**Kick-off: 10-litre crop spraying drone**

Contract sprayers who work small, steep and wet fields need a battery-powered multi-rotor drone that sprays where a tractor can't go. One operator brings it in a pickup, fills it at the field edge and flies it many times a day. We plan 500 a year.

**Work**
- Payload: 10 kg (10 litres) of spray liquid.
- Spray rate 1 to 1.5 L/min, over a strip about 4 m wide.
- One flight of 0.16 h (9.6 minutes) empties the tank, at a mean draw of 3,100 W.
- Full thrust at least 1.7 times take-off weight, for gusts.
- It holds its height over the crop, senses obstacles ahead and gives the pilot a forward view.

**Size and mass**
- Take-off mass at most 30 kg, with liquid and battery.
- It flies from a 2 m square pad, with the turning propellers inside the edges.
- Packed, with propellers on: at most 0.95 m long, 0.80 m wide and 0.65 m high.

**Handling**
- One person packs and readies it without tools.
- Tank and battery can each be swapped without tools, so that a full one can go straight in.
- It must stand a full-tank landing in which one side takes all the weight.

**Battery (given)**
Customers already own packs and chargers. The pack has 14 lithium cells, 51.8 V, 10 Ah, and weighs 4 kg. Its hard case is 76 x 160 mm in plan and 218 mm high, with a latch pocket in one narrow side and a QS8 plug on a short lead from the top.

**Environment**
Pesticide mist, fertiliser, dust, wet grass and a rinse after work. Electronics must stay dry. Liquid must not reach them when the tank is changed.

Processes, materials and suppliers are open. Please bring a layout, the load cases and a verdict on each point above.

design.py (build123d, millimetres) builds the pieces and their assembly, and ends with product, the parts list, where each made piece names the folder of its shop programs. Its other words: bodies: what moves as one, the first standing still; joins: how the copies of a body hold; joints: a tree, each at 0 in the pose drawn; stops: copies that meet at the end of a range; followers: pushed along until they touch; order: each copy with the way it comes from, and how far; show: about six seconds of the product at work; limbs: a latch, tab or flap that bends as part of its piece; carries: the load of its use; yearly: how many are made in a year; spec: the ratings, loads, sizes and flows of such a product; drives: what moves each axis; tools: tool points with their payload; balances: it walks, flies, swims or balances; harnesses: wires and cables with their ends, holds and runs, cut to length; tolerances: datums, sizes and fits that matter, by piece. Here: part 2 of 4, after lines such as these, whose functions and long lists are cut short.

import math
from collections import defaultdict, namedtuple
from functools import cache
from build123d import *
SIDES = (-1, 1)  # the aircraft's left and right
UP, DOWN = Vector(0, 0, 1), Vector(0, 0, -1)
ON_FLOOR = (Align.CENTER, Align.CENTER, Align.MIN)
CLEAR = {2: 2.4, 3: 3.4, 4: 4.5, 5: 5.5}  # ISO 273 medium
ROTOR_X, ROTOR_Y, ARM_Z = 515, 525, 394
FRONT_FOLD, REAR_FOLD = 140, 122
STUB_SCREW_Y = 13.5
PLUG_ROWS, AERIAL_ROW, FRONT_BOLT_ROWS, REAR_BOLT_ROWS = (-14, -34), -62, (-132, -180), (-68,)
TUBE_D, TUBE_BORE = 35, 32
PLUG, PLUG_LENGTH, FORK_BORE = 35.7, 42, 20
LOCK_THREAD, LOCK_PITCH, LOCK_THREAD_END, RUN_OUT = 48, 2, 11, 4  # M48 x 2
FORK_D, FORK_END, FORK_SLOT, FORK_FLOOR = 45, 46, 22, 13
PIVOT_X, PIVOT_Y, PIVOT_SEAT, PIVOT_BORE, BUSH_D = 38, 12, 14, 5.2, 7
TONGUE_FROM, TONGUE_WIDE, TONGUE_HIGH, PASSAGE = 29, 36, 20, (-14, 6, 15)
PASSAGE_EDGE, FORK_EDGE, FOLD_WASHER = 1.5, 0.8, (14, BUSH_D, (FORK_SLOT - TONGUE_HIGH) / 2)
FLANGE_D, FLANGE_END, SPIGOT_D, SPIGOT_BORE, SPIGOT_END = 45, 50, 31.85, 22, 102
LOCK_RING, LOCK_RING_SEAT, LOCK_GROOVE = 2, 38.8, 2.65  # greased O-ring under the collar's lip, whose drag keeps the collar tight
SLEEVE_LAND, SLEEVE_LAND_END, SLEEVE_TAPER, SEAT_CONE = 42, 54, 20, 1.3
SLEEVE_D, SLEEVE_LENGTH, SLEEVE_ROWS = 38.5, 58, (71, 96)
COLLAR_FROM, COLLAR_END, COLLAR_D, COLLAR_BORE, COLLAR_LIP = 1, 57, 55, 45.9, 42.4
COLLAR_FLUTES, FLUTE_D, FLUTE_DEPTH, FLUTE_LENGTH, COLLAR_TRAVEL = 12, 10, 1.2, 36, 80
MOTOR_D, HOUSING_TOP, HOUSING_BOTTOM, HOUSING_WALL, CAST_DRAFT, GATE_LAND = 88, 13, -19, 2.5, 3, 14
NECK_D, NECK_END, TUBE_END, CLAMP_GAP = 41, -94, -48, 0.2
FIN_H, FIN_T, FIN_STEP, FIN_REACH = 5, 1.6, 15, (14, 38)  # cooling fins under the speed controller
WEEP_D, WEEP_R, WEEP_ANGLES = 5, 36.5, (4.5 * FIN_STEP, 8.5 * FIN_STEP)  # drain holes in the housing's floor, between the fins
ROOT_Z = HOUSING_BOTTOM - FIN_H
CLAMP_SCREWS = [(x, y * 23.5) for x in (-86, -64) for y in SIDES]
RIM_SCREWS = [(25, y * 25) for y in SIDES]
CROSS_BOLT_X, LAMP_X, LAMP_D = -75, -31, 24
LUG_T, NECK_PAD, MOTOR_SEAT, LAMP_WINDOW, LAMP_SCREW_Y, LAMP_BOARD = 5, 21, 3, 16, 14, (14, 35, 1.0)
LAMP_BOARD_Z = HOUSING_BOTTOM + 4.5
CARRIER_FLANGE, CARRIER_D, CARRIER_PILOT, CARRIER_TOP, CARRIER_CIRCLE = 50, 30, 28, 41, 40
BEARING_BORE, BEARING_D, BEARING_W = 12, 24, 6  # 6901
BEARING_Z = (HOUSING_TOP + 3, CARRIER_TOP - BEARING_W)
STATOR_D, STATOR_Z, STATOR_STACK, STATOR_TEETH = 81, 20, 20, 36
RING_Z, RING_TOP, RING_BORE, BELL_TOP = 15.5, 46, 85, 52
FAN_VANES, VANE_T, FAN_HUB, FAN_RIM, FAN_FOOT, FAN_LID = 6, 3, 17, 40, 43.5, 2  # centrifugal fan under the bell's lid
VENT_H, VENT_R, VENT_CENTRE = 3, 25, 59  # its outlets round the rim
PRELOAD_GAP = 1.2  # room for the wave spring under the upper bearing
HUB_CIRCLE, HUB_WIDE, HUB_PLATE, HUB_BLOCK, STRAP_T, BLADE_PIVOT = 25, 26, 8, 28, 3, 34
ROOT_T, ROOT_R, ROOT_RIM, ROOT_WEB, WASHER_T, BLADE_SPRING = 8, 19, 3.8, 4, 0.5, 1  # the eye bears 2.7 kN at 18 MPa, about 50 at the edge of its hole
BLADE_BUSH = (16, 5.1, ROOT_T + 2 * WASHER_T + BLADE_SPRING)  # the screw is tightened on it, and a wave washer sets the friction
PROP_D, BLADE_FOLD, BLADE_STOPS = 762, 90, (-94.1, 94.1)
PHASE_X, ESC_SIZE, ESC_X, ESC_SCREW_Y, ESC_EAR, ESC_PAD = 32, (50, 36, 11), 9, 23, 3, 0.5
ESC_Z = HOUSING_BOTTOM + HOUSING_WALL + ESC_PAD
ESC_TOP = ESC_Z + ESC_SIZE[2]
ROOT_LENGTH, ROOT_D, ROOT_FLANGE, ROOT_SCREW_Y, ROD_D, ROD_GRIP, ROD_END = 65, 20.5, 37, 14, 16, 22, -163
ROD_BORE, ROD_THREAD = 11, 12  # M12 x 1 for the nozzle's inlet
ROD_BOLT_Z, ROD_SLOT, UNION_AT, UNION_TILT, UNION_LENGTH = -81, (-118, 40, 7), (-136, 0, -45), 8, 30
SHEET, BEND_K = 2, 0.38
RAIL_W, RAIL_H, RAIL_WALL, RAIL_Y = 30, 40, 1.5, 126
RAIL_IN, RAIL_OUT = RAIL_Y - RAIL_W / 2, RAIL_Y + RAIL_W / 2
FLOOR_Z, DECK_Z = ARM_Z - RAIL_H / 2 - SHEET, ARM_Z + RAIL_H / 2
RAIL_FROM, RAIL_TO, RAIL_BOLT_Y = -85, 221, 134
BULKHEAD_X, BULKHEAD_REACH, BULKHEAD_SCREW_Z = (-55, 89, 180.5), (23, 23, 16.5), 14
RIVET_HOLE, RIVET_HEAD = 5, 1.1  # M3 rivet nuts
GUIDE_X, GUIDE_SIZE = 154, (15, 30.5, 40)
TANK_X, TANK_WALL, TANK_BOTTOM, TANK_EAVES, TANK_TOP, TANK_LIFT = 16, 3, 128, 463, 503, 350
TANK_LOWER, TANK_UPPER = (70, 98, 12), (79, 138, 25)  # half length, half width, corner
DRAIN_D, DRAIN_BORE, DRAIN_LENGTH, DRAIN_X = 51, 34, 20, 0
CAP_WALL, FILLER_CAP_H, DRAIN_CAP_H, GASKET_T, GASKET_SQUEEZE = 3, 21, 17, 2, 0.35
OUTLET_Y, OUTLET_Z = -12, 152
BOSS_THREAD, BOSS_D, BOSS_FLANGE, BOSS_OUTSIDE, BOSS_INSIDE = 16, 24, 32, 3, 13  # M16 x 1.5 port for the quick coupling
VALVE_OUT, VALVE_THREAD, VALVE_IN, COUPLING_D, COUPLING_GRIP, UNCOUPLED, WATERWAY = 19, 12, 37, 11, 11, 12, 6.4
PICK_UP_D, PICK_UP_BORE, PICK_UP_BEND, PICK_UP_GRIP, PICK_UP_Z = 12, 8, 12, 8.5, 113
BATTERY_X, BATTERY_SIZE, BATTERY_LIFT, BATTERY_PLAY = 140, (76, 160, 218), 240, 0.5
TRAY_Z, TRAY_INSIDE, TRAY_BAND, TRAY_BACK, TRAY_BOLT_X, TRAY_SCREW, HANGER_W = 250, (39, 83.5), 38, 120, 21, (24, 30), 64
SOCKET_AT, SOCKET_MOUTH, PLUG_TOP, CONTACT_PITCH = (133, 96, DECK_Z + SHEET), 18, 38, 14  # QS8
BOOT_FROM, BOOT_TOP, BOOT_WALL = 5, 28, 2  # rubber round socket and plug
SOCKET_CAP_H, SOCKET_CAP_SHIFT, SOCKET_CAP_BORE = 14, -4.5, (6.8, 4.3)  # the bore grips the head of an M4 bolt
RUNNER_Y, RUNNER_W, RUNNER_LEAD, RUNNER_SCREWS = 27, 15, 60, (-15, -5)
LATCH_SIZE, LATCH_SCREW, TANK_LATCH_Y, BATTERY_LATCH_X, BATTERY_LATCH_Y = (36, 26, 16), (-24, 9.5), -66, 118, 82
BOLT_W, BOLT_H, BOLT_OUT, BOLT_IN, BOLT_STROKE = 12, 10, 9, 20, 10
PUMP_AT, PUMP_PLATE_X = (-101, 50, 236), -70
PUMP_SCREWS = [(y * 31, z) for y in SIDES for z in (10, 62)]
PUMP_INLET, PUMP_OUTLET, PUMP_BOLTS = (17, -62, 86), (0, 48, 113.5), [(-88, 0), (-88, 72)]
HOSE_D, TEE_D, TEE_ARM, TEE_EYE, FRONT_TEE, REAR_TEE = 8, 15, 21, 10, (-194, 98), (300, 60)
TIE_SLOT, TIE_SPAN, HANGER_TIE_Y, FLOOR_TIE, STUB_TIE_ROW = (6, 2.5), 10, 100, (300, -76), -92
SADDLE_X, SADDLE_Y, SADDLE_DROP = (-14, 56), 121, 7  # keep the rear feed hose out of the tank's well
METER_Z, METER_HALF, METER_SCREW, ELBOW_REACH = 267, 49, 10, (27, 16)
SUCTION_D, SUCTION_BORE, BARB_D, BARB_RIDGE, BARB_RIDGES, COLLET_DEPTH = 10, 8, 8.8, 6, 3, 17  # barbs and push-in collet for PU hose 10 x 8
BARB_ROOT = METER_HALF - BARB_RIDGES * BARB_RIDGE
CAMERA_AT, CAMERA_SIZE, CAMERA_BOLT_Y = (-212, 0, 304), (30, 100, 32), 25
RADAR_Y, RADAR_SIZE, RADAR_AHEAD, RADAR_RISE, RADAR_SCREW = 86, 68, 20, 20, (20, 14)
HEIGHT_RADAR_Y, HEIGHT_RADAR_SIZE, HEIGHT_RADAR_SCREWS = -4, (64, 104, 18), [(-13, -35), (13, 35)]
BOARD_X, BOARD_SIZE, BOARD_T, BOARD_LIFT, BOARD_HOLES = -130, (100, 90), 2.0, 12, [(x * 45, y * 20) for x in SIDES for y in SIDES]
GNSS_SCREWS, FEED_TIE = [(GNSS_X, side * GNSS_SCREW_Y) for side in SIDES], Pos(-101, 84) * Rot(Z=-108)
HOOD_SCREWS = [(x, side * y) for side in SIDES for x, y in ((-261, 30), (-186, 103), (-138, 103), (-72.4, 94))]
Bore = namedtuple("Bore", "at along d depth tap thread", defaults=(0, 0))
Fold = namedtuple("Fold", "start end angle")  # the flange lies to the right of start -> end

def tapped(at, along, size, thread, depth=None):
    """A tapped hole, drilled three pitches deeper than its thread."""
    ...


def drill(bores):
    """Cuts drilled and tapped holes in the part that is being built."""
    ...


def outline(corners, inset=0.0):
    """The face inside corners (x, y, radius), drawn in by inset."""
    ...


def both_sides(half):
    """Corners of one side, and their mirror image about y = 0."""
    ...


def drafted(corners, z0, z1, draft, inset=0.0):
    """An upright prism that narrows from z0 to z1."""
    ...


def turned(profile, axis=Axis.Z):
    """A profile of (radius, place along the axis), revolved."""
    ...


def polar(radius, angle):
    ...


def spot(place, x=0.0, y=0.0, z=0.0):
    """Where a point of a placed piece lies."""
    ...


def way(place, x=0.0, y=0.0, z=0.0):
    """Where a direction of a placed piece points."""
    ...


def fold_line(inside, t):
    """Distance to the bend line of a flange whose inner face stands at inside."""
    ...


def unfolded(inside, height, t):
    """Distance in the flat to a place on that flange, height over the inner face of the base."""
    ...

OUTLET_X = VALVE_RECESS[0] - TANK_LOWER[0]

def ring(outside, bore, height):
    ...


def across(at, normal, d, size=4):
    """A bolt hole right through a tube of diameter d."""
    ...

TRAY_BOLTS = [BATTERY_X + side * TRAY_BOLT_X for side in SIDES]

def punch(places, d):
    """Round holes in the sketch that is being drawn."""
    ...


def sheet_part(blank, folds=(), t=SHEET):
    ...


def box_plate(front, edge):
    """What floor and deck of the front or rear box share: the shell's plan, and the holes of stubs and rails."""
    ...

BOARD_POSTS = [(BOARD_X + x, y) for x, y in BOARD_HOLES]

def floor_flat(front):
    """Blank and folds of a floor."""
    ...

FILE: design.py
def deck_flat(front):
    with BuildSketch() as blank:
        add(box_plate(front, TANK_X - TANK_UPPER[0] - 2.5 if front else BULKHEAD_X[2] - SHEET))
        with Locations((BOARD_X - 8, 0) if front else (268, 0)):
            RectangleRounded(*((120, 152) if front else (110, 130)), 20, mode=Mode.SUBTRACT)
        if front:
            punch(GNSS_SCREWS + HOOD_SCREWS, RIVET_HOLE)
            with Locations(FEED_TIE), GridLocations(0, 15, 1, 2):
                SlotOverall(*TIE_SLOT, mode=Mode.SUBTRACT)
    return (blank.sketch,)


def make_front_floor():
    return sheet_part(*floor_flat(True))


def make_rear_floor():
    return sheet_part(*floor_flat(False))


def make_front_deck():
    return sheet_part(*deck_flat(True))


def make_rear_deck():
    return sheet_part(*deck_flat(False))


def end_folds(inside, half, angle=90):
    """Two bends across x, for flanges whose inner faces stand at +-inside."""
    line = fold_line(inside, SHEET)
    return [Fold((side * line, -side * half), (side * line, side * half), angle) for side in SIDES]


def bulkhead_flat(reach):
    """A web between the rails, with two fingers at each end"""
    inside = RAIL_IN - SHEET
    hole = unfolded(inside, reach, SHEET)
    with BuildSketch() as blank:
        RectangleRounded(2 * (hole + 5.5), RAIL_H, 2)
        with GridLocations(2 * hole, 0, 2, 1):
            SlotOverall(2 * (hole - 88), 15, mode=Mode.SUBTRACT)
        with GridLocations(54, 0, 3, 1):
            SlotOverall(44, 20, mode=Mode.SUBTRACT)
        punch([(x * hole, y * BULKHEAD_SCREW_Z) for x in SIDES for y in SIDES], CLEAR[4])
        punch([(x * RUNNER_Y, z) for x in SIDES for z in RUNNER_SCREWS], CLEAR[3])
    return blank.sketch, end_folds(inside, RAIL_H / 2 + 1)


def make_tank_bulkhead():
    return sheet_part(*bulkhead_flat(BULKHEAD_REACH[0]))


def make_rear_bulkhead():
    return sheet_part(*bulkhead_flat(BULKHEAD_REACH[2]))


# ---------------------------------------------------------------- battery bay

def tray_flat():
    x, y = TRAY_INSIDE
    long_x, long_y = x - 3, y - 3  # the walls stop short of the corners
    front, back, side = unfolded(x, TRAY_BAND, SHEET), unfolded(x, TRAY_BACK, SHEET), unfolded(y, TRAY_BAND, SHEET)
    with BuildSketch() as blank:
        add(outline(both_sides([(-front, long_y, 4), (back, long_y, 4)])))
        RectangleRounded(2 * long_x, 2 * side, 4)
        with GridLocations(20, 48, 3, 3):
            SlotOverall(34, 9, rotation=90, mode=Mode.SUBTRACT)
        with GridLocations(2 * unfolded(x, 19, SHEET), 76, 2, 2):
            RectangleRounded(18, 50, 4, mode=Mode.SUBTRACT)
        with Locations((unfolded(x, 73, SHEET), 0)), GridLocations(0, 72, 1, 2):
            RectangleRounded(72, 44, 7, mode=Mode.SUBTRACT)
        with GridLocations(0, 2 * unfolded(y, 19, SHEET), 1, 2):
            RectangleRounded(26, 20, 3, mode=Mode.SUBTRACT)
        with GridLocations(52, 2 * unfolded(y, 15, SHEET), 2, 2):
            SlotOverall(13, 5, rotation=90, mode=Mode.SUBTRACT)
        punch([(a * TRAY_SCREW[0], b * unfolded(y, TRAY_SCREW[1], SHEET)) for a in SIDES for b in SIDES], CLEAR[3])
    line = fold_line(y, SHEET)
    return blank.sketch, [*(Fold((s * long_x, s * line), (-s * long_x, s * line), 90) for s in SIDES), *end_folds(x, long_y)]


def make_battery_tray():
    return sheet_part(*tray_flat())


def hanger_flat():
    """x runs up from the tray's floor; the flange lies under the rail."""
    inside, wall = FLOOR_Z - TRAY_Z, TRAY_INSIDE[1] + 2 * SHEET
    with BuildSketch() as blank:
        add(outline(both_sides([(TRAY_SCREW[1] - 6, HANGER_W / 2, 3), (unfolded(inside, RAIL_OUT - wall, SHEET), HANGER_W / 2, 3)])))
        with Locations((76, 0)):
            RectangleRounded(74, 28, 6, mode=Mode.SUBTRACT)
        with Locations((20, 0)):
            RectangleRounded(20, 28, 3, mode=Mode.SUBTRACT)
        with Locations((unfolded(inside, HANGER_TIE_Y - wall, SHEET), 0)), GridLocations(TIE_SPAN, 0, 2, 1):
            SlotOverall(*TIE_SLOT, rotation=90, mode=Mode.SUBTRACT)
        punch([(TRAY_SCREW[1], side * TRAY_SCREW[0]) for side in SIDES], CLEAR[3])
        punch([(unfolded(inside, RAIL_BOLT_Y - wall, SHEET), side * TRAY_BOLT_X) for side in SIDES], CLEAR[4])
    return blank.sketch, end_folds(inside, HANGER_W / 2 + 1)[1:]


def make_tray_hanger():
    return sheet_part(*hanger_flat())


SOCKET_EARS = [(side * (GUIDE_X - SOCKET_AT[0]), 0) for side in SIDES]
GUIDE_BORES = [*(tapped((0, 0, z * BULKHEAD_SCREW_Z), (0, -1, 0), 4, 11, 12.8) for z in SIDES),
               tapped((0, SOCKET_AT[1] - RAIL_IN, RAIL_H / 2), DOWN, 3, 8)]
GUIDE_PROFILE = [(0, -RAIL_H / 2), (0, RAIL_H / 2), (2.5 - GUIDE_SIZE[1], RAIL_H / 2), (-GUIDE_SIZE[1], RAIL_H / 2 - 8), (-GUIDE_SIZE[1], -RAIL_H / 2)]


def make_battery_guide():
    with BuildPart() as guide:
        with BuildSketch(Plane.YZ):
            Polygon(*GUIDE_PROFILE, align=None)
        extrude(amount=GUIDE_SIZE[0] / 2, both=True)
        drill(GUIDE_BORES)
    return guide.part


RUNNER_T = BATTERY_X - BATTERY_SIZE[0] / 2 - BATTERY_PLAY - BULKHEAD_X[1]
RUNNER_TOP, RUNNER_FOOT = RAIL_H / 2 - 1, TRAY_Z + TRAY_BAND + 1 - ARM_Z
RUNNER_SLOPE = RUNNER_T * math.tan(math.radians(RUNNER_LEAD))
RUNNER_TAPS = [tapped((0, 0, z), (0, 1, 0), 3, 9, 10.5) for z in RUNNER_SCREWS]


def make_battery_runner():
    """Its slope leads the pack past the tank's back and down inside the tray's front wall"""
    with BuildPart() as runner:
        with BuildSketch(Plane.YZ):
            Polygon((0, RUNNER_FOOT), (RUNNER_T, RUNNER_FOOT), (RUNNER_T, RUNNER_TOP - RUNNER_SLOPE), (0, RUNNER_TOP), align=None)
        extrude(amount=RUNNER_W / 2, both=True)
        drill(RUNNER_TAPS)
    return runner.part


LATCH_TAPS = [tapped((LATCH_SCREW[0], y * LATCH_SCREW[1], LATCH_SIZE[2] / 2), DOWN, 3, LATCH_SIZE[2]) for y in SIDES]


def make_latch_body():
    long, wide, high = LATCH_SIZE
    with BuildPart() as body:
        with BuildSketch(), Locations((-long / 2, 0)):
            RectangleRounded(long, wide, 3)
        extrude(amount=high / 2, both=True)
        with BuildSketch(Plane.YZ):
            Rectangle(BOLT_W + 0.3, BOLT_H + 0.3)
        extrude(amount=-BOLT_IN - BOLT_STROKE, mode=Mode.SUBTRACT)
        drill([Bore((0, 0, 0), (-1, 0, 0), 4.3, long), *LATCH_TAPS])
    return body.part


def make_latch_bolt():
    """What is lowered onto its bevel pushes it back; it is pulled by its T-grip."""
    back = -LATCH_SIZE[0]
    with BuildPart() as bolt:
        with BuildSketch(Plane.XZ):
            Polygon((-BOLT_IN, -BOLT_H / 2), (BOLT_OUT, -BOLT_H / 2), (BOLT_OUT, 0.5 - BOLT_H / 2), (1, BOLT_H / 2), (-BOLT_IN, BOLT_H / 2), align=None)
        extrude(amount=BOLT_W / 2, both=True)
        add(rod_between((-BOLT_IN, 0, 0), (back, 0, 0), 4))
        extrude(outline(both_sides([(back, 4, 0), (back - 6, 4, 3), (back - 6, 21, 2), (back - 11, 21, 2)])), amount=3, both=True)
    return bolt.part


BATTERY_LEAD = (0, 58, BATTERY_SIZE[2] + 6)


def make_battery():
    long, wide, high = BATTERY_SIZE
    with BuildPart() as pack:
        for z, height, less in ((0, 34, 0), (34, high - 80, 1), (high - 46, 46, 0)):
            with BuildSketch(Plane.XY.offset(z)):
                RectangleRounded(long - less, wide - less, 7)
            extrude(amount=height)
        chamfer(pack.edges().group_by(Axis.Z)[-1] + pack.edges().group_by(Axis.Z)[0], 2.5)
        with Locations((0, 0, high)), GridLocations(46, 0, 2, 1):
            Box(16, 66, 1.6, mode=Mode.SUBTRACT)  # charge gauge and button
        with Locations((BATTERY_LATCH_X - BATTERY_X, -wide / 2, DECK_Z + SHEET + LATCH_SIZE[2] / 2 - TRAY_Z)):
            Box(BOLT_W + 4, 2 * BOLT_OUT, BOLT_H + 2 * BATTERY_PLAY, mode=Mode.SUBTRACT)  # pocket for the latch
        with BuildSketch(Plane.YZ):  # carrying strap
            with BuildLine():
                ThreePointArc((-70, high - 1), (-12, high + 16), (46, high - 1))
                ThreePointArc((-64, high - 1), (-12, high + 13.5), (40, high - 1))
                Line((-70, high - 1), (-64, high - 1))
                Line((46, high - 1), (40, high - 1))
            make_face()
        extrude(amount=10, both=True)
        with Locations((*BATTERY_LEAD[:2], high)):
            Box(22, 14, BATTERY_LEAD[2] - high, align=ON_FLOOR)
    return pack.part


def socket_plate_flat():
    """About the socket: it lies on rail and guide, under the tray's two bolts. Turned over, it carries the latch on the left"""
    x, y, _ = SOCKET_AT
    with BuildSketch() as blank:
        add(outline([(-29, -11, 3), (36, -11, 3), (36, RAIL_OUT - y - 1, 3), (-29, RAIL_OUT - y - 1, 3)]))
        SlotOverall(25, 12, mode=Mode.SUBTRACT)
        punch(SOCKET_EARS + [(BATTERY_LATCH_X - x + side * LATCH_SCREW[1], BATTERY_LATCH_Y - y - LATCH_SCREW[0]) for side in SIDES], CLEAR[3])
        punch([(bolt - x, RAIL_BOLT_Y - y) for bolt in TRAY_BOLTS], CLEAR[4])
    return (blank.sketch,)


def make_socket_plate():
    return sheet_part(*socket_plate_flat())


def make_battery_socket():
    with BuildPart() as socket:  # QS8 panel socket
        with BuildSketch():
            RectangleRounded(52, 18, 4)
            punch(SOCKET_EARS, CLEAR[3])
        extrude(amount=3)
        Box(32, 17, SOCKET_MOUTH, align=ON_FLOOR)
        with Locations((0, 0, 6)), GridLocations(CONTACT_PITCH, 0, 2, 1):
            Cylinder(5.5, SOCKET_MOUTH, align=ON_FLOOR, mode=Mode.SUBTRACT)
    return socket.part


def make_battery_plug():
    with BuildPart() as plug:
        with BuildSketch(Plane.XY.offset(SOCKET_MOUTH)):
            RectangleRounded(32, 17, 3)
        extrude(amount=PLUG_TOP - SOCKET_MOUTH)
        chamfer(plug.edges().group_by(Axis.Z)[-1], 2)
        with BuildSketch(Plane.XY.offset(SOCKET_MOUTH)), GridLocations(CONTACT_PITCH, 0, 2, 1):
            Circle(5.45)
        extrude(amount=-11.5)
    return plug.part


def make_socket_boot():
    """Glued round the socket; what stands above the socket's mouth grips the plug, and is drawn as stretched over it."""
    with BuildPart() as boot:
        with BuildSketch(Plane.XY.offset(BOOT_FROM)):
            RectangleRounded(32 + 2 * BOOT_WALL, 17 + 2 * BOOT_WALL, 3)
        extrude(amount=BOOT_TOP - BOOT_FROM)
        with BuildSketch(Plane.XY.offset(BOOT_FROM)):
            Rectangle(32, 17)
        extrude(amount=SOCKET_MOUTH - BOOT_FROM, mode=Mode.SUBTRACT)
        with BuildSketch(Plane.XY.offset(SOCKET_MOUTH)):
            RectangleRounded(32, 17, 3)
        extrude(amount=BOOT_TOP - SOCKET_MOUTH, mode=Mode.SUBTRACT)
    return boot.part


def make_socket_cap():
    """Closes the boot while the pack is out. Drawn upside down, as it waits on a bolt's head."""
    with BuildPart() as cap:
        with BuildSketch(), Locations((SOCKET_CAP_SHIFT, 0)):
            RectangleRounded(32, 17, 3)
        extrude(amount=SOCKET_CAP_H)
        drill([Bore((0, 0, 0), UP, *SOCKET_CAP_BORE)])
    return cap.part


# ---------------------------------------------------------------- folding joint

def from_pivot(ahead, aside):
    """A place beside the tongue's flange when the arm is folded a little past its range."""
    return tuple(spot(Pos(PIVOT_X, PIVOT_Y) * Rot(Z=FRONT_FOLD + 3), ahead, aside))[:2]


EAR_R = FORK_END - PIVOT_X
EAR_NOTCH = [(FORK_END, 8, 0), (FORK_END, PIVOT_Y + EAR_R * math.tan(math.radians(FRONT_FOLD + 3) / 2), EAR_R + 0.2),
             (*from_pivot(EAR_R, 11), 3.2), (*from_pivot(EAR_R + 7, 11), 3.2), (from_pivot(EAR_R + 7, 11)[0], 40, 0), (60, 40, 0), (60, 8, 0)]
FORK_PROFILE = [(FORK_BORE / 2, FORK_END), (FORK_D / 2 - 1, FORK_END), (FORK_D / 2, FORK_END - 1), (FORK_D / 2, LOCK_THREAD_END + 1.5),
                (LOCK_THREAD / 2, LOCK_THREAD_END), (LOCK_THREAD / 2, 0), (FORK_D / 2, 0), (FORK_D / 2, -RUN_OUT), (LOCK_THREAD / 2, -RUN_OUT),
                (LOCK_THREAD / 2, -PLUG_LENGTH), (FORK_BORE / 2, -PLUG_LENGTH)]
PLUG_TAPS = [tapped((x, y * STUB_SCREW_Y, z * PLUG / 2), (0, 0, -z), 4, 11.5, 14.5) for x in PLUG_ROWS for y in SIDES for z in SIDES]
PIVOT_TAP = tapped((PIVOT_X, PIVOT_Y, -FORK_SLOT / 2), DOWN, 5, 11, 11)


def make_hinge_fork():
    with BuildPart() as fork:
        add(turned(FORK_PROFILE, Axis.X))
        with BuildSketch(Plane.YZ):
            Circle(LOCK_THREAD)
            Rectangle(PLUG, PLUG, mode=Mode.SUBTRACT)
        extrude(amount=-PLUG_LENGTH, mode=Mode.SUBTRACT)
        with BuildSketch(Plane.YZ.offset(FORK_FLOOR)):
            Rectangle(2 * FORK_D, FORK_SLOT)
        extrude(amount=FORK_END, mode=Mode.SUBTRACT)
        chamfer(fork.edges().filter_by(GeomType.CIRCLE).filter_by(lambda e: abs(e.radius - FORK_BORE / 2) < 0.01), FORK_EDGE)
        extrude(outline(EAR_NOTCH), amount=FORK_D, both=True, mode=Mode.SUBTRACT)
        drill([Bore((PIVOT_X, PIVOT_Y, PIVOT_SEAT), UP, 10, 10), Bore((PIVOT_X, PIVOT_Y, PIVOT_SEAT), DOWN, PIVOT_BORE, 5), PIVOT_TAP, *PLUG_TAPS])
    return fork.part


TONGUE_PROFILE = [(0, TONGUE_FROM), (FLANGE_D / 2, TONGUE_FROM), (FLANGE_D / 2, FLANGE_END - SEAT_CONE), (FLANGE_D / 2 - SEAT_CONE, FLANGE_END), (SPIGOT_D / 2, FLANGE_END),
                  (SPIGOT_D / 2, SPIGOT_END - 1), (SPIGOT_D / 2 - 1, SPIGOT_END), (SPIGOT_BORE / 2, SPIGOT_END), (SPIGOT_BORE / 2, FORK_END + 2), (0, FORK_END + 2)]
TONGUE_BORES = [Bore((PIVOT_X, PIVOT_Y, TONGUE_HIGH / 2), DOWN, BUSH_D, TONGUE_HIGH + 3),
                *(tapped((x, y * SPIGOT_D / 2, 0), (0, -y, 0), 3, 6.5) for x in SLEEVE_ROWS for y in SIDES)]


def make_hinge_tongue():
    with BuildPart() as tongue:
        add(turned(TONGUE_PROFILE, Axis.X))
        with BuildSketch(Plane.YZ.offset(FORK_END)):
            Circle(FLANGE_D)
            RectangleRounded(TONGUE_WIDE, TONGUE_HIGH, 2, mode=Mode.SUBTRACT)
        extrude(amount=-FORK_END, mode=Mode.SUBTRACT)
        with BuildSketch(Plane.YZ.offset(FORK_END + 2.5)), Locations(((PASSAGE[0] + PASSAGE[1]) / 2, 0)):
            SlotOverall(PASSAGE[1] - PASSAGE[0], PASSAGE[2])
        extrude(amount=-FORK_END, mode=Mode.SUBTRACT)
        fillet(tongue.faces().sort_by(Axis.X)[0].inner_wires()[0].edges(), PASSAGE_EDGE)
        drill(TONGUE_BORES)
    return tongue.part


PIVOT_BUSH = (BUSH_D - 0.1, PIVOT_BORE, FORK_SLOT - 0.4)


def make_pivot_bush():
    return ring(*PIVOT_BUSH)  # shorter than the slot, so that the pivot screw draws the ears onto the fold washers


COLLAR_CONE = [(COLLAR_BORE / 2, FLANGE_END - (COLLAR_BORE - COLLAR_LIP) / 2), (COLLAR_LIP / 2, FLANGE_END)]  # centres the tongue's flange
COLLAR_RELIEF = (LOCK_THREAD_END + 2, LOCK_THREAD_END + 2 + RUN_OUT)


def make_lock_collar():
    r, thread = COLLAR_D / 2, LOCK_THREAD / 2
    with BuildPart() as collar:
        add(turned([(thread, COLLAR_FROM), (r - 1, COLLAR_FROM), (r, COLLAR_FROM + 1), (r, COLLAR_END - 8), (r - 3, COLLAR_END),
                    (COLLAR_LIP / 2, COLLAR_END), *COLLAR_CONE[::-1], (COLLAR_BORE / 2, COLLAR_RELIEF[1]),
                    (thread + 0.2, COLLAR_RELIEF[1]), (thread + 0.2, COLLAR_RELIEF[0]), (thread, COLLAR_RELIEF[0])], Axis.X))
        with BuildSketch(Plane.YZ.offset(COLLAR_END)), PolarLocations(r + FLUTE_D / 2 - FLUTE_DEPTH, COLLAR_FLUTES):
            Circle(FLUTE_D / 2)
        extrude(amount=-FLUTE_LENGTH, mode=Mode.SUBTRACT)
    return collar.part


SLEEVE_BORES = [Bore((x, y * SLEEVE_D / 2, 0), (0, -y, 0), CLEAR[3], 5) for x in SLEEVE_ROWS for y in SIDES]


def arm_pipe(outside, bore, end, bores):
    with BuildPart() as pipe:
        with BuildSketch(Plane.YZ.offset(FLANGE_END)):
            Circle(outside / 2)
            Circle(bore / 2, mode=Mode.SUBTRACT)
        extrude(amount=end - FLANGE_END)
        drill(bores)
    return pipe.part


SLEEVE_END, SLEEVE_BORE, SLEEVE_TIP = FLANGE_END + SLEEVE_LENGTH, TUBE_D + 0.15, TUBE_D + 1
TAPER_RUN = 0.5 / math.tan(math.radians(SLEEVE_TAPER))  # for each millimetre across
SLEEVE_PROFILE = [(SLEEVE_TIP / 2, SLEEVE_END), (SLEEVE_D / 2, SLEEVE_END - (SLEEVE_D - SLEEVE_TIP) * TAPER_RUN),
                  (SLEEVE_D / 2, SLEEVE_LAND_END + (SLEEVE_LAND - SLEEVE_D) * TAPER_RUN), (SLEEVE_LAND / 2, SLEEVE_LAND_END)]


def make_tube_sleeve():
    """Two tapers lift the collar onto the land, which with the tongue's flange forms the lock ring's groove."""
    wall = FLANGE_END + LOCK_GROOVE
    with BuildPart() as sleeve:
        add(turned([*SLEEVE_PROFILE, (SLEEVE_LAND / 2, wall), (LOCK_RING_SEAT / 2, wall), (LOCK_RING_SEAT / 2, FLANGE_END),
                    (SLEEVE_BORE / 2, FLANGE_END), (SLEEVE_BORE / 2, SLEEVE_END)], Axis.X))
        drill(SLEEVE_BORES)
    return sleeve.part


def make_lock_ring():
    with BuildPart() as o_ring:
        Torus((LOCK_RING_SEAT + LOCK_RING) / 2, LOCK_RING / 2)
    return o_ring.part


def make_arm_tube(reach):
    return arm_pipe(TUBE_D, TUBE_BORE, reach + TUBE_END, [*SLEEVE_BORES, across(Vector(reach + CROSS_BOLT_X, 0, 0), UP, TUBE_D)])


# ---------------------------------------------------------------- drive

CARRIER_SCREWS = [polar(CARRIER_CIRCLE / 2, 45 + 90 * k) for k in range(4)]
HUB_SCREWS = [polar(HUB_CIRCLE / 2, 45 + 90 * k) for k in range(4)]
UPPER_BORES = [*(Bore((x, y, LUG_T), DOWN, CLEAR[3], LUG_T + 2) for x, y in CLAMP_SCREWS),
               *(Bore((x, y, HOUSING_TOP), DOWN, CLEAR[4], MOTOR_SEAT + 2) for x, y in CARRIER_SCREWS),
               Bore((PHASE_X, 0, HOUSING_TOP), DOWN, 13, MOTOR_SEAT + 5), Bore((CROSS_BOLT_X, 0, NECK_PAD), DOWN, 4.2, 7),
               *(tapped((x, y, 0), UP, 3, 7, 9.5) for x, y in RIM_SCREWS)]
LOWER_BORES = [*(tapped((x, y, -LUG_T), UP, 3, LUG_T + 1) for x, y in CLAMP_SCREWS), Bore((CROSS_BOLT_X, 0, -NECK_PAD), UP, 4.2, 7),
               *(Bore((x, y, HOUSING_BOTTOM), UP, CLEAR[3], 2 - HOUSING_BOTTOM) for x, y in RIM_SCREWS),
               *(Bore((*polar(WEEP_R, y * angle), HOUSING_BOTTOM), UP, WEEP_D, HOUSING_WALL + 2) for angle in WEEP_ANGLES for y in SIDES),
               *(tapped((0, y * ROOT_SCREW_Y, ROOT_Z), UP, 3, 8.5) for y in SIDES),
               *(tapped((ESC_X, y * ESC_SCREW_Y, ESC_TOP - ESC_EAR), DOWN, 3, 6, 8) for y in SIDES),
               *(tapped((LAMP_X, y * LAMP_SCREW_Y, LAMP_BOARD_Z), DOWN, 2, 5.5) for y in SIDES)]


def housing_form(side, inset):
    """The outer body of the upper (+1) or lower (-1) housing, or the room that lies inset (0 to 1 of the wall) within it."""
    height = (HOUSING_TOP - MOTOR_SEAT * inset) if side > 0 else (-HOUSING_BOTTOM - HOUSING_WALL * inset)
    wall, neck = HOUSING_WALL * inset, (NECK_D - (NECK_D - TUBE_D) * inset) / 2
    r = MOTOR_D / 2 - wall
    with BuildPart() as form:
        add(turned([(0, 0), (r, 0), (r - height * math.tan(math.radians(CAST_DRAFT)), side * height), (0, side * height)]))
        fillet(form.edges().filter_by(GeomType.CIRCLE).sort_by(SortBy.RADIUS)[0], (3.5 if side > 0 else 4) - wall)
        throat = both_sides([(TUBE_END - 3, 15 - wall, 0), (-30, 15 - wall, 0)])
        add(drafted(throat, 0, side * (height - (0 if side > 0 else 3)), CAST_DRAFT))
        ends = both_sides([(NECK_END - 60 * inset, NECK_D, 0), (TUBE_END + 1 + HOUSING_WALL - wall, NECK_D, 0)])
        add(Solid.make_cylinder(neck, 200, Plane.YZ.offset(-200)) & drafted(ends, 0, side * NECK_D, CAST_DRAFT))
    return form.part


def housing(side, bores):
    """Half of the drive's housing. The two meet round the controller, and stand apart along the neck so that they squeeze the tube."""
    inner = HOUSING_TOP - MOTOR_SEAT if side > 0 else HOUSING_BOTTOM + HOUSING_WALL
    lugs = both_sides([(CLAMP_SCREWS[0][0] - 6, CLAMP_SCREWS[1][1] + 4.5, 4), (CLAMP_SCREWS[-1][0] + 6, CLAMP_SCREWS[1][1] + 4.5, 4)])

    def boss(x, y, d, root, tip):
        return Pos(x, y) * turned([(0, root), (d / 2 + abs(tip - root) * math.tan(math.radians(CAST_DRAFT)), root), (d / 2, tip), (0, tip)])

    with BuildPart() as half:
        add(housing_form(side, 0))
        add([drafted(lugs, 0, side * LUG_T, CAST_DRAFT), boss(CROSS_BOLT_X, 0, 9, side * 18, side * NECK_PAD)])
        with Locations((MOTOR_D / 2 - 1, 0, side)):
            Box(2, GATE_LAND, 2)  # land for the gate
        if side < 0:
            add(boss(LAMP_X, 0, LAMP_D, inner, -NECK_PAD))
            fin = drafted(both_sides([(r, FIN_T / 2, 0) for r in FIN_REACH]), ROOT_Z, HOUSING_BOTTOM + 1, -2)
            add([Rot(Z=angle) * fin for angle in range(-135, 136, FIN_STEP) if abs(angle) != 45])  # none at the rim screws
            add([boss(0, y * ROOT_SCREW_Y, 8, inner, ROOT_Z) for y in SIDES])
        add(housing_form(side, 1), mode=Mode.SUBTRACT)
        for x, y in RIM_SCREWS:
            post = both_sides([(math.hypot(x, y) - 4.6, 4.6, 4.4), (MOTOR_D / 2 - 1.8, 4.6, 0)])
            add(Rot(Z=math.degrees(math.atan2(y, x))) * drafted(post, inner, 0, 2))
        if side > 0:
            add(boss(0, 0, CARRIER_PILOT + 0.2, HOUSING_TOP, inner), mode=Mode.SUBTRACT)
        else:
            add([boss(ESC_X, y * ESC_SCREW_Y, 7, inner, ESC_TOP - ESC_EAR) for y in SIDES])
            add([boss(LAMP_X, y * LAMP_SCREW_Y, 5, inner, LAMP_BOARD_Z) for y in SIDES])
            add(boss(LAMP_X, 0, LAMP_WINDOW, -NECK_PAD, inner), mode=Mode.SUBTRACT)
        with Locations((-MOTOR_D / 2 - 50, 0)):
            Box(100, 100, 2 * CLAMP_GAP, mode=Mode.SUBTRACT)
        drill(bores)
    return half.part


def make_upper_housing(bores=UPPER_BORES):
    return housing(1, bores)


def make_lower_housing(bores=LOWER_BORES):
    return housing(-1, bores)


CARRIER_FLANGE_TOP = HOUSING_TOP + 5
CARRIER_TAPS = [tapped((x, y, HOUSING_TOP), UP, 4, 6.5) for x, y in CARRIER_SCREWS]
CARRIER_UNDER = [(CARRIER_PILOT / 2 - 0.5, HOUSING_TOP - MOTOR_SEAT), (CARRIER_PILOT / 2, HOUSING_TOP - MOTOR_SEAT + 0.5), (CARRIER_PILOT / 2, HOUSING_TOP), (CARRIER_FLANGE / 2, HOUSING_TOP)]
CARRIER_OVER = [(CARRIER_D / 2 - 0.5, CARRIER_TOP), (CARRIER_D / 2 - 0.02, CARRIER_TOP - 0.5), (CARRIER_D / 2 - 0.02, STATOR_Z), (CARRIER_D / 2 + 2, STATOR_Z),
                (CARRIER_D / 2 + 2, CARRIER_FLANGE_TOP), (CARRIER_FLANGE / 2, CARRIER_FLANGE_TOP)]
# The lower bearing is pressed in (K7) and takes the thrust. The upper floats (H6) on a wave spring. The shaft (h5) slides in, and its screw clamps the inner rings.
CARRIER_SEAT, FLOATING_SEAT, CARRIER_SHOULDER, JOURNAL = BEARING_D - 0.01, BEARING_D + 0.01, BEARING_D - 3, BEARING_BORE - 0.005
SPRING_Z = BEARING_Z[1] - PRELOAD_GAP


def make_stator_carrier():
    seat, shoulder = CARRIER_SEAT / 2, CARRIER_SHOULDER / 2  # seats for two 6901 bearings
    with BuildPart() as carrier:
        add(turned([*CARRIER_UNDER, *CARRIER_OVER[::-1], (FLOATING_SEAT / 2, CARRIER_TOP), (FLOATING_SEAT / 2, SPRING_Z), (shoulder, SPRING_Z),
                    (shoulder, BEARING_Z[0] + BEARING_W), (seat, BEARING_Z[0] + BEARING_W), (seat, HOUSING_TOP - MOTOR_SEAT)]))
        mouths = carrier.edges().filter_by(GeomType.CIRCLE).filter_by(lambda e: abs(e.radius - seat) < 0.05).sort_by(Axis.Z)
        chamfer([mouths[0], mouths[-1]], 0.4)
        drill(CARRIER_TAPS)
    return carrier.part


def make_stator():
    with BuildPart() as stator:
        with BuildSketch(Plane.XY.offset(STATOR_Z)):
            Circle(STATOR_D / 2)
            Circle(CARRIER_D / 2, mode=Mode.SUBTRACT)
            with PolarLocations(STATOR_D / 2, STATOR_TEETH):
                Rectangle(4, 1.6, mode=Mode.SUBTRACT)
            with PolarLocations(22, 6):
                Circle(4, mode=Mode.SUBTRACT)
        extrude(amount=STATOR_STACK)
        with BuildSketch(Plane.XY.offset(STATOR_Z - 2)), PolarLocations(33, STATOR_TEETH, 180 / STATOR_TEETH):  # coils
            Rectangle(10, 4.4)
        extrude(amount=STATOR_STACK + 4)
    return stator.part


def make_magnet_ring():
    with BuildPart() as rotor:
        add(Pos(Z=RING_Z) * ring(MOTOR_D, RING_BORE, RING_TOP - RING_Z))
        with BuildSketch(Plane.XY.offset(STATOR_Z)), PolarLocations(STATOR_D / 2 + 1.5, 42):
            Rectangle(2, 5)
        extrude(amount=STATOR_STACK)
    return rotor.part


SHAFT_HEAD, SHAFT_SEAT, SHAFT_END, SHAFT_PRESS = 16, BELL_TOP - 3, BEARING_Z[0] + 0.6, 0.04
SHAFT_WASHER = (15, 5.3, 2)  # DIN 7349 M5. It bears on the lower inner ring and stays clear of the shaft's end
RING_PRESS = 0.08  # the grip of the magnet ring (H7) on the bell's skirt (h6), which grows as the rotor warms
BELL_SKIRT = [(RING_BORE / 2 - 0.3, CARRIER_TOP), ((RING_BORE + RING_PRESS) / 2, CARRIER_TOP + 0.6), ((RING_BORE + RING_PRESS) / 2, RING_TOP), (MOTOR_D / 2, RING_TOP)]
BELL_OVER = [(22, BELL_TOP), (MOTOR_D / 2 - 0.5, BELL_TOP - 0.5), (MOTOR_D / 2, BELL_TOP - 1)]
BELL_TAPS = [tapped((x, y, BELL_TOP), DOWN, 3, 9.5) for x, y in HUB_SCREWS]
BELL_NOSE, VENT_Z = 15.4, BELL_TOP - FAN_LID - VENT_H


def fan_cell():
    """Plan of the room between two of the fan's vanes."""
    with BuildSketch() as cell:
        Circle(FAN_RIM)
        Circle(FAN_HUB, mode=Mode.SUBTRACT)
        add(outline([(0, 0, 0), *((*polar(MOTOR_D, side * 180 / FAN_VANES), 0) for side in SIDES)], VANE_T / 2), mode=Mode.INTERSECT)
        fillet(cell.vertices(), 5.5)
    return cell.sketch


def make_motor_bell():
    """Air comes in under the magnet ring, rises through the windings and is thrown out of the vents."""
    bore, recess = BEARING_BORE / 2 + 0.25, SHAFT_HEAD / 2 + 0.1
    with BuildPart() as bell:
        add(turned([(bore, CARRIER_TOP), *BELL_SKIRT, *BELL_OVER[::-1], (recess, BELL_TOP), (recess, SHAFT_SEAT), (bore, SHAFT_SEAT)]))
        add(Pos(Z=CARRIER_TOP) * ring(2 * FAN_RIM, BELL_NOSE, FAN_FOOT - CARRIER_TOP), mode=Mode.SUBTRACT)
        with BuildSketch(Plane.XY.offset(FAN_FOOT)), PolarLocations(0, FAN_VANES):
            add(fan_cell())
        extrude(amount=BELL_TOP - FAN_LID - FAN_FOOT, mode=Mode.SUBTRACT)
        with BuildSketch(Plane.XY.offset(VENT_Z)), PolarLocations(VENT_CENTRE, FAN_VANES):
            Circle(VENT_R)
        extrude(amount=VENT_H, mode=Mode.SUBTRACT)
        drill(BELL_TAPS)
    return bell.part


SHAFT_PROFILE = [(JOURNAL / 2 - 0.5, SHAFT_END), (JOURNAL / 2, SHAFT_END + 0.5), (JOURNAL / 2, CARRIER_TOP + 0.2),
                 ((BEARING_BORE + 0.5 + SHAFT_PRESS) / 2, CARRIER_TOP + 1), ((BEARING_BORE + 0.5 + SHAFT_PRESS) / 2, SHAFT_SEAT), (SHAFT_HEAD / 2, SHAFT_SEAT), (SHAFT_HEAD / 2, BELL_TOP + 2)]
SHAFT_TAP = tapped((0, 0, SHAFT_END), UP, 5, 10.5, 13.5)


def make_motor_shaft():
    with BuildPart() as shaft:
        add(turned([(0, SHAFT_END), *SHAFT_PROFILE, (0, BELL_TOP + 2)]))
        drill([SHAFT_TAP])
    return shaft.part


SPACER_LENGTH = BEARING_Z[1] - BEARING_Z[0] - BEARING_W

BEARING_SPACER = (BEARING_BORE + 3, BEARING_BORE + 0.2, SPACER_LENGTH)
SPACER_PILOT = (CARRIER_SHOULDER - 0.8, SPACER_LENGTH - 3, 1.5)  # diameter, height, thickness


def make_bearing_spacer():
    """Between the inner rings, so that the shaft's screw does not load the balls. Its collar centres it until the shaft is in"""
    pilot, height, thick = SPACER_PILOT
    with BuildPart() as spacer:
        add(ring(*BEARING_SPACER))
        add(Pos(Z=height) * ring(pilot, BEARING_SPACER[1], thick))
    return spacer.part


def make_speed_controller():
    with BuildPart() as esc:
        with BuildSketch(Plane.XY.offset(ESC_Z)), Locations((ESC_X, 0)):
            RectangleRounded(*ESC_SIZE[:2], 9)
        extrude(amount=ESC_SIZE[2])
        with BuildSketch(Plane((ESC_X, 0, ESC_TOP))):
            SlotCenterToCenter(2 * ESC_SCREW_Y, 9, rotation=90)
            punch([(0, y * ESC_SCREW_Y) for y in SIDES], CLEAR[3])
        extrude(amount=-ESC_EAR)
    return esc.part


def make_thermal_pad():
    with BuildPart() as pad:
        with BuildSketch(Plane((ESC_X, 0, ESC_Z))):
            RectangleRounded(*ESC_SIZE[:2], 9)
        extrude(amount=-ESC_PAD)
    return pad.part


def make_lamp_board():
    with BuildPart() as board:
        with BuildSketch():
            RectangleRounded(*LAMP_BOARD[:2], 6.5)
            punch([(0, y * LAMP_SCREW_Y) for y in SIDES], 2.2)
        extrude(amount=LAMP_BOARD[2])
    return board.part


def make_lamp_lens():
    r, spigot = LAMP_D / 2, LAMP_WINDOW / 2 - 0.1
    with BuildPart() as lens:
        add(turned([(0, 11), (r - 2, 11), (r - 1.4, 2), (r, 2), (r, 0), (spigot, 0), (spigot, -2.5), (spigot - 1.2, -2.5), (spigot - 1.6, 8), (0, 8)]))
        fillet(lens.edges().filter_by(GeomType.CIRCLE).sort_by(Axis.Z)[-1], 5)
    return lens.part


def hub_plan():
    with BuildSketch() as plan:
        SlotCenterToCenter(2 * BLADE_PIVOT, HUB_WIDE)
        punch(HUB_SCREWS, CLEAR[3])
    return plan.sketch


HUB_HIGH = HUB_PLATE + BLADE_BUSH[2]
HUB_TAPS = [tapped((x * BLADE_PIVOT, 0, HUB_PLATE), DOWN, 5, HUB_PLATE) for x in SIDES]


def make_blade_clamp():
    with BuildPart() as clamp:
        extrude(hub_plan(), amount=HUB_HIGH)
        with Locations((0, 0, HUB_PLATE)), GridLocations(HUB_BLOCK + 40, 0, 2, 1):
            Box(40, 2 * HUB_WIDE, HUB_HIGH, align=ON_FLOOR, mode=Mode.SUBTRACT)
        Hole(SHAFT_HEAD / 2 + 0.05)
        drill(HUB_TAPS)
    return clamp.part


def make_blade_bush():
    return ring(*BLADE_BUSH)


def strap_flat():
    with BuildSketch() as blank:
        add(hub_plan())
        punch([(x * BLADE_PIVOT, 0) for x in SIDES], 5.3)
        punch([(0, 0)], 10)
    return blank.sketch, (), STRAP_T


def make_blade_strap():
    return sheet_part(*strap_flat())


# From the pivot outward: place, chord, angle (9 inch pitch), thickness
BLADE_ROWS = [(ROOT_R, 36, 0, 5.4), (28, 37, 4, 5.1), (45, 44, 12, 4.7), (70, 56, 19, 4.5), (108, 62, 15, 4.4), (160, 57, 11, 4.2),
              (220, 48, 8.5, 3.6), (280, 37, 7, 2.8), (325, 27, 6, 2.1), (PROP_D / 2 - BLADE_PIVOT, 15, 5.5, 1.5)]
AEROFOIL = [(0, 0), (0.02, 0.42), (0.1, 0.8), (0.3, 1), (0.55, 0.85), (0.8, 0.52), (0.96, 0.28), (1, 0)]  # share of chord, share of thickness


def blade_line(row, spin, face):
    """Points from the leading to the trailing edge: on the upper face (+1), the lower (-1) or between them (0)."""
    x, chord, angle, thick = row
    camber = 0.04 * chord * min(angle / 5, 1)
    section = Pos(X=x) * Rot(X=spin * angle)
    lead = 0.5 - 0.1 * min(angle / 5, 1)
    return [spot(section, 0, spin * chord * (lead - s), 4 * camber * s * (1 - s) + face * share * thick / 2) for s, share in AEROFOIL]


def blade_curve(row, spin, face):
    return Edge.make_spline(blade_line(row, spin, face), parameters=[0, 0.04, 0.12, 0.32, 0.56, 0.8, 0.96, 1])


def blade_span(spin):
    return Solid.make_loft([Wire([blade_curve(row, spin, face) for face in SIDES]) for row in BLADE_ROWS])


def blade_root():
    """A boss round the bush and a rim, with a web between them."""
    with BuildPart() as root:
        add([drafted(both_sides([(-ROOT_R, ROOT_R, ROOT_R - 1.5), (ROOT_R + 2, ROOT_R, 0)]), 0, side * ROOT_T / 2, 2) for side in SIDES])
        split(bisect_by=Plane.YZ.offset(ROOT_R), keep=Keep.BOTTOM)
        Hole((BLADE_BUSH[0] + 0.25) / 2)
        boss = BLADE_BUSH[0] / 2 + ROOT_RIM
        for side in SIDES:
            floor, face = side * ROOT_WEB / 2, side * ROOT_T / 2
            pocket = drafted(both_sides([(-ROOT_R, ROOT_R, ROOT_R - 1.5), (ROOT_R, ROOT_R, 6)]), floor, face, -2, ROOT_RIM)
            add(pocket - turned([(0, floor), (boss + 0.3, floor), (boss + 0.1, face), (0, face)]), mode=Mode.SUBTRACT)
    return root.part


def make_blade(spin):
    with BuildPart() as blade:
        add([blade_root(), blade_span(spin)])
    return blade.part


def make_blade_ccw():
    return make_blade(1)


def make_blade_cw():
    return make_blade(-1)


# ---------------------------------------------------------------- nozzles

ROD_TOP = ROOT_Z - ROOT_LENGTH + ROD_GRIP
ROD_BORES = [across(Vector(0, 0, ROD_BOLT_Z), Vector(0, 1, 0), ROOT_D + 1, 3)]


def make_nozzle_root(bores=ROD_BORES):
    top, end, r, rod = ROOT_Z, ROOT_Z - ROOT_LENGTH, ROOT_D / 2, ROD_D / 2
    with BuildPart() as root:
        add(turned([(rod + 0.4, top), (ROOT_FLANGE / 2, top), (ROOT_FLANGE / 2 - 0.05, top - 3), (r + 0.65, top - 3), (r, end), (rod + 0.27, end),
                    (rod + 0.05, ROD_TOP), (0, ROD_TOP), (0, ROD_TOP + 2.5), (rod - 0.1, ROD_TOP + 2.5)]))
        cone = turned([(r - 1, top - 1), (ROOT_FLANGE / 2 - 0.5, top - 1), (ROOT_FLANGE / 2 - 0.7, top - 3.5), (r - 1, top - 20)])
        gusset = cone & drafted(both_sides([(5, 1.2, 0), (25, 1.2, 0)]), top, top - 22, 1)
        add([Rot(Z=angle + 180 * k) * gusset for angle in (-55, 0, 55) for k in range(2)])
        drill([*(Bore((0, y * ROOT_SCREW_Y, top), DOWN, CLEAR[3], 3) for y in SIDES), *bores])
    return root.part


def make_nozzle_rod():
    with BuildPart() as rod:
        add(Pos(Z=ROD_END) * ring(ROD_D, ROD_BORE, ROD_TOP - ROD_END))
        with BuildSketch(Plane.YZ), Locations((0, ROD_SLOT[0])):
            SlotOverall(*ROD_SLOT[1:], rotation=90)
        extrude(amount=-ROD_D, mode=Mode.SUBTRACT)
        drill([*ROD_BORES, Bore((0, 0, ROD_END), UP, ROD_THREAD, ROD_THREAD + 2)])
    return rod.part


def hexagon(flats, z0, z1):
    with BuildPart() as part:
        with BuildSketch(Plane.XY.offset(z0)):
            RegularPolygon(flats / 2, 6, major_radius=False)
        extrude(amount=z1 - z0)
    return part.part


def make_nozzle_inlet():
    with BuildPart() as inlet:
        add([hexagon(15, -11, 0), Solid.make_cylinder(ROD_THREAD / 2, ROD_THREAD)])
        drill([Bore((0, 0, ROD_THREAD), DOWN, 6, 16), Bore((0, 0, ROD_THREAD), DOWN, 4, 24)])
    return inlet.part


def make_nozzle_body():
    with BuildPart() as body:
        add(turned([(0, -11), (8, -11), (9.5, -18), (9.5, -40), (13, -42), (13, -46), (0, -46)]))
        with Locations(Pos(Z=-28) * Rot(X=-90)):  # check valve under its cap
            Cylinder(8.5, 20, align=ON_FLOOR)
            with Locations((0, 0, 16)):
                Cylinder(14, 14, align=ON_FLOOR)
                Cylinder(8, 20, align=ON_FLOOR)
                with PolarLocations(14, 8):
                    Box(3, 3, 13, align=ON_FLOOR)
        Hole(2)
    return body.part


def make_nozzle_cap():
    with BuildPart() as cap:
        add(turned([(0, -46), (15.5, -46), (15.5, -60), (12, -62), (12, -69), (6, -70), (5, -75), (0, -75)]))
        with Locations((0, 0, -68)), PolarLocations(0, 2, 0, 180):  # wings
            Box(39, 5, 20, align=ON_FLOOR)
        drill([Bore((0, 0, -46), DOWN, 4, 25), Bore((0, 0, -46), DOWN, 1.2, 30)])
    return cap.part


UNION = Pos(UNION_AT) * Rot(Y=90 + UNION_TILT)


def make_hose_union():
    half = UNION_LENGTH / 2
    with BuildPart() as union:
        add(turned([(2.5, -half), (5.5, -half), (5.5, 2 - half), (7, 2 - half), (7, -3), (5.5, -1), (5.5, 1), (6.2, 3), (6.2, half - 2),
                    (4.8, half - 2), (4.8, half), (3, half), (3, 3), (2.5, 3)]))
    return union.part


def make_nozzle_hose():
    start, mouth, down = spot(UNION, z=3), spot(UNION, z=UNION_LENGTH / 2 + 1), Vector(0, 0, ROD_END + 14)
    with BuildPart() as hose:
        with BuildLine() as path:
            Line(start, mouth)
            Spline(mouth, (-52, 0, -68), (-8, 0, -115), down, tangents=[way(UNION, z=1), DOWN])
            Line(down, (0, 0, ROD_END - 4))
        with BuildSketch(Plane(start, z_dir=mouth - start)):
            Circle(3)
            Circle(2, mode=Mode.SUBTRACT)
        sweep(path=path.line)
    return hose.part


# ---------------------------------------------------------------- pump, meter and fittings

PUMP_BACK = PUMP_PLATE_X - PUMP_AT[0]
METER_X = PUMP_AT[0] + PUMP_INLET[0]
PUMP_TAPS = [tapped((PUMP_BACK, y, z), (-1, 0, 0), 4, 8, 8) for y, z in PUMP_SCREWS]
METER_TAPS = [tapped((PUMP_PLATE_X - METER_X, 0, z * METER_SCREW), (-1, 0, 0), 3, 7) for z in SIDES]


def pump_bracket_flat():
    """In the product's plan, its top against the floor."""

    def down(z):
        return unfolded(PUMP_PLATE_X, FLOOR_Z - SHEET - z, SHEET)

    left, right, line = OUTLET_Y - 10, PUMP_AT[1] + 38, fold_line(PUMP_PLATE_X, SHEET)
    with BuildSketch() as blank:
        add(outline([(-98, -10, 4), (-78, -10, 2), (-78, left, 2), (down(PUMP_AT[2]), left, 4), (down(PUMP_AT[2]), right, 4), (-98, right, 4)]))
        punch(PUMP_BOLTS + [(down(PUMP_AT[2] + z), PUMP_AT[1] + y) for y, z in PUMP_SCREWS], CLEAR[4])
        punch([(down(METER_Z + z * METER_SCREW), OUTLET_Y) for z in SIDES], CLEAR[3])
        punch(BOARD_POSTS[-1:], 8)
    return blank.sketch, [Fold((line, left - 1), (line, right + 1), -90)]


def make_pump_bracket():
    return sheet_part(*pump_bracket_flat())


def rod_between(a, b, d):
    return Solid.make_cylinder(d / 2, (Vector(b) - Vector(a)).length, Plane(a, z_dir=Vector(b) - Vector(a)))


def make_pump():
    (ix, iy, iz), (ox, oy, oz) = PUMP_INLET, PUMP_OUTLET
    ways = [((ix, 0, oz - 4), (ix, iy, oz - 4)), ((ix, iy, oz + 2), PUMP_INLET), ((ox, 0, oz), PUMP_OUTLET), ((-TEE_ARM, oy, oz), (TEE_ARM, oy, oz))]
    with BuildPart() as pump:
        Cylinder(26, 70, align=ON_FLOOR)
        fillet(pump.edges().sort_by(Axis.Z)[0], 3)
        with BuildSketch(Plane.XY.offset(70)):
            RectangleRounded(54, 56, 9)
        extrude(amount=50)
        with Locations((0, 0, 120)), GridLocations(40, 42, 2, 2):
            Cylinder(3.5, 3, align=ON_FLOOR)
        with Locations((PUMP_BACK - 4, 0, 2)):
            Box(8, 76, 68, align=ON_FLOOR)
        add([rod_between(a, b, d) for (a, b), d in zip(ways, (11, 18, 12, TEE_D))])
        add([rod_between(*ways[0], 7), rod_between((ix, iy, oz), PUMP_INLET, 7.5), rod_between(*ways[2], 4.5), rod_between(*ways[3], 5)], mode=Mode.SUBTRACT)
        with Locations((0, 0, oz - 3)):
            Cylinder(22, 14, mode=Mode.SUBTRACT)  # valve chamber
        drill([*PUMP_TAPS, Bore(PUMP_INLET, UP, SUCTION_D, COLLET_DEPTH)])
    return pump.part


def make_flow_meter():
    back = PUMP_PLATE_X - METER_X
    with BuildPart() as meter:
        with BuildSketch(Plane.YZ.offset(back)):
            Circle(18)
            with PolarLocations(18.5, 4, 45):
                Circle(3.5)
        extrude(amount=-26)
        add(rod_between((back - 29, 0, 0), (0, 0, 0), 24))
        Cylinder(8, 42)
        Hole(3.5)
        drill(METER_TAPS)
    return meter.part


def make_meter_barb():
    ridges = [(d / 2, BARB_ROOT + (k + tip) * BARB_RIDGE) for k in range(BARB_RIDGES) for tip, d in enumerate((BARB_D, SUCTION_BORE))]
    with BuildPart() as barb:
        add([hexagon(15, 21, BARB_ROOT), turned([(0, BARB_ROOT), *ridges, (0, METER_HALF)])])
        Hole(WATERWAY / 2, METER_HALF)
    return barb.part


def make_suction_hose():
    """As it sits, stretched over the meter's barb."""
    top = PUMP_AT[2] + PUMP_INLET[2] + COLLET_DEPTH - METER_Z
    with BuildPart() as hose:
        bore = [(BARB_D / 2, BARB_ROOT), (BARB_D / 2, METER_HALF - BARB_RIDGE), (SUCTION_BORE / 2, METER_HALF), (SUCTION_BORE / 2, top)]
        add(turned([*bore, *((r + (SUCTION_D - SUCTION_BORE) / 2, z) for r, z in bore[::-1])]))
    return hose.part


def make_tank_valve():
    """The coupling's socket, whose poppet shuts when the elbow is pulled. Its thread and barb point to +x, into the tank"""
    with BuildPart() as valve:
        add([rod_between((0, 0, 0), (VALVE_THREAD, 0, 0), BOSS_THREAD), rod_between((0, 0, 0), (VALVE_IN, 0, 0), PICK_UP_BORE + 0.4),
             Rot(Y=-90) * hexagon(24, 0, 7), rod_between((0, 0, 0), (-VALVE_OUT, 0, 0), 20)])
        with Locations((4 - VALVE_OUT, 0, 9)):
            Box(6, 9, 4)  # thumb latch
        drill([Bore((-VALVE_OUT, 0, 0), (1, 0, 0), d, depth) for d, depth in ((COUPLING_D + 0.1, COUPLING_GRIP + 0.5), (WATERWAY, VALVE_OUT + VALVE_IN))])
    return valve.part


def make_pick_up_hose():
    """From the valve down into the drain neck, the tank's lowest place"""
    start, down, bend = VALVE_IN - PICK_UP_GRIP, DRAIN_X - OUTLET_X + BOSS_OUTSIDE, PICK_UP_BEND
    with BuildPart() as hose:
        with BuildLine(Plane.XZ) as path:
            FilletPolyline((start, 0), (down, 0), (down, PICK_UP_Z - OUTLET_Z), radius=bend)
        with BuildSketch(Plane.YZ.offset(start)):
            Circle(PICK_UP_D / 2)
            Circle(PICK_UP_BORE / 2, mode=Mode.SUBTRACT)
        sweep(path=path.line)
    return hose.part


def make_tank_elbow():
    """Its plug points to +x, into the valve."""
    out, rise = ELBOW_REACH
    with BuildPart() as elbow:
        add([rod_between((0, 0, 0), (COUPLING_GRIP, 0, 0), COUPLING_D), rod_between((0, 0, 0), (-4, 0, 0), 18), rod_between((0, 0, 0), (-out, 0, 0), 14),
             rod_between((-out, 0, -9), (-out, 0, rise), 18)])
        add([rod_between((COUPLING_GRIP, 0, 0), (-out, 0, 0), WATERWAY), rod_between((-out, 0, -4), (-out, 0, rise), 7.5)], mode=Mode.SUBTRACT)
    return elbow.part


def make_hose_tee():
    ways = [((0, -TEE_ARM, 0), (0, TEE_ARM, 0)), ((0, 0, 0), (TEE_ARM, 0, 0))]
    with BuildPart() as tee:
        add([rod_between(*ways[0], TEE_D - 0.4), rod_between(*ways[1], TEE_D - 1)])
        with Locations((TEE_EYE - 2, TEE_EYE - 2)):
            Box(12, 12, TEE_D)
        add([rod_between(*ways[0], 5.5), rod_between(*ways[1], 5)], mode=Mode.SUBTRACT)
        with Locations((TEE_EYE, TEE_EYE)):
            Hole(CLEAR[3] / 2)
    return tee.part


def make_hose_saddle():
    with BuildPart() as saddle:
        with BuildSketch(Plane.XY.offset(SADDLE_DROP)):
            RectangleRounded(20, 16, 2)
        extrude(amount=-2.5)
        add(Plane.YZ.offset(-4) * ring(HOSE_D + 2.6, HOSE_D, 8))
    return saddle.part


def make_cap_vent():
    with BuildPart() as vent:
        add(turned([(0.8, -3), (2.8, -3), (3.6, -0.8), (3.6, 0), (3, 0), (3, CAP_WALL), (7, CAP_WALL), (6, CAP_WALL + 1.5), (0.8, CAP_WALL + 2)]))
    return vent.part


# ---------------------------------------------------------------- sensors and electronics

CAMERA_TAPS = [tapped((0, y * CAMERA_SIZE[1] / 2, 0), (0, -y, 0), 4, 8) for y in SIDES]
RADAR_TAPS = [tapped((0, y * RADAR_SCREW[0], RADAR_SCREW[1]), (-1, 0, 0), 3, 7) for y in SIDES]
HEIGHT_RADAR_TAPS = [tapped((x, y, 0), DOWN, 3, 7) for x, y in HEIGHT_RADAR_SCREWS]
AERIAL_TAPS = [tapped((0, y * STUB_SCREW_Y, 0), DOWN, 4, 5) for y in SIDES]


def camera_bracket_flat():
    inside = CAMERA_SIZE[1] / 2
    pivot = unfolded(inside, FLOOR_Z - SHEET - CAMERA_AT[2], SHEET)
    with BuildSketch() as blank:
        SlotCenterToCenter(2 * pivot, 26)
        punch([(side * x, 0) for side in SIDES for x in (CAMERA_BOLT_Y, pivot)], CLEAR[4])
    return blank.sketch, end_folds(inside, 14, -90)


def make_camera_bracket():
    return sheet_part(*camera_bracket_flat())


def make_camera():
    deep, wide, high = CAMERA_SIZE
    with BuildPart() as camera:
        with BuildSketch(Plane.YZ):
            RectangleRounded(wide, high, 10)
        extrude(amount=deep / 2, both=True)
        fillet(camera.faces().sort_by(Axis.X)[0].edges(), 3)
        add(rod_between((0, 0, 0), (-deep / 2 - 7, 0, 0), 18))
        drill([Bore((-deep / 2 - 7, 0, 0), (1, 0, 0), 12, 1.5), *CAMERA_TAPS])
    return camera.part


def make_camera_lamp():
    with BuildPart() as lamp:
        add(turned([(0, 0), (8, 0), (8, -1.5), (5, -3), (0, -3.5)], Axis.X))
    return lamp.part
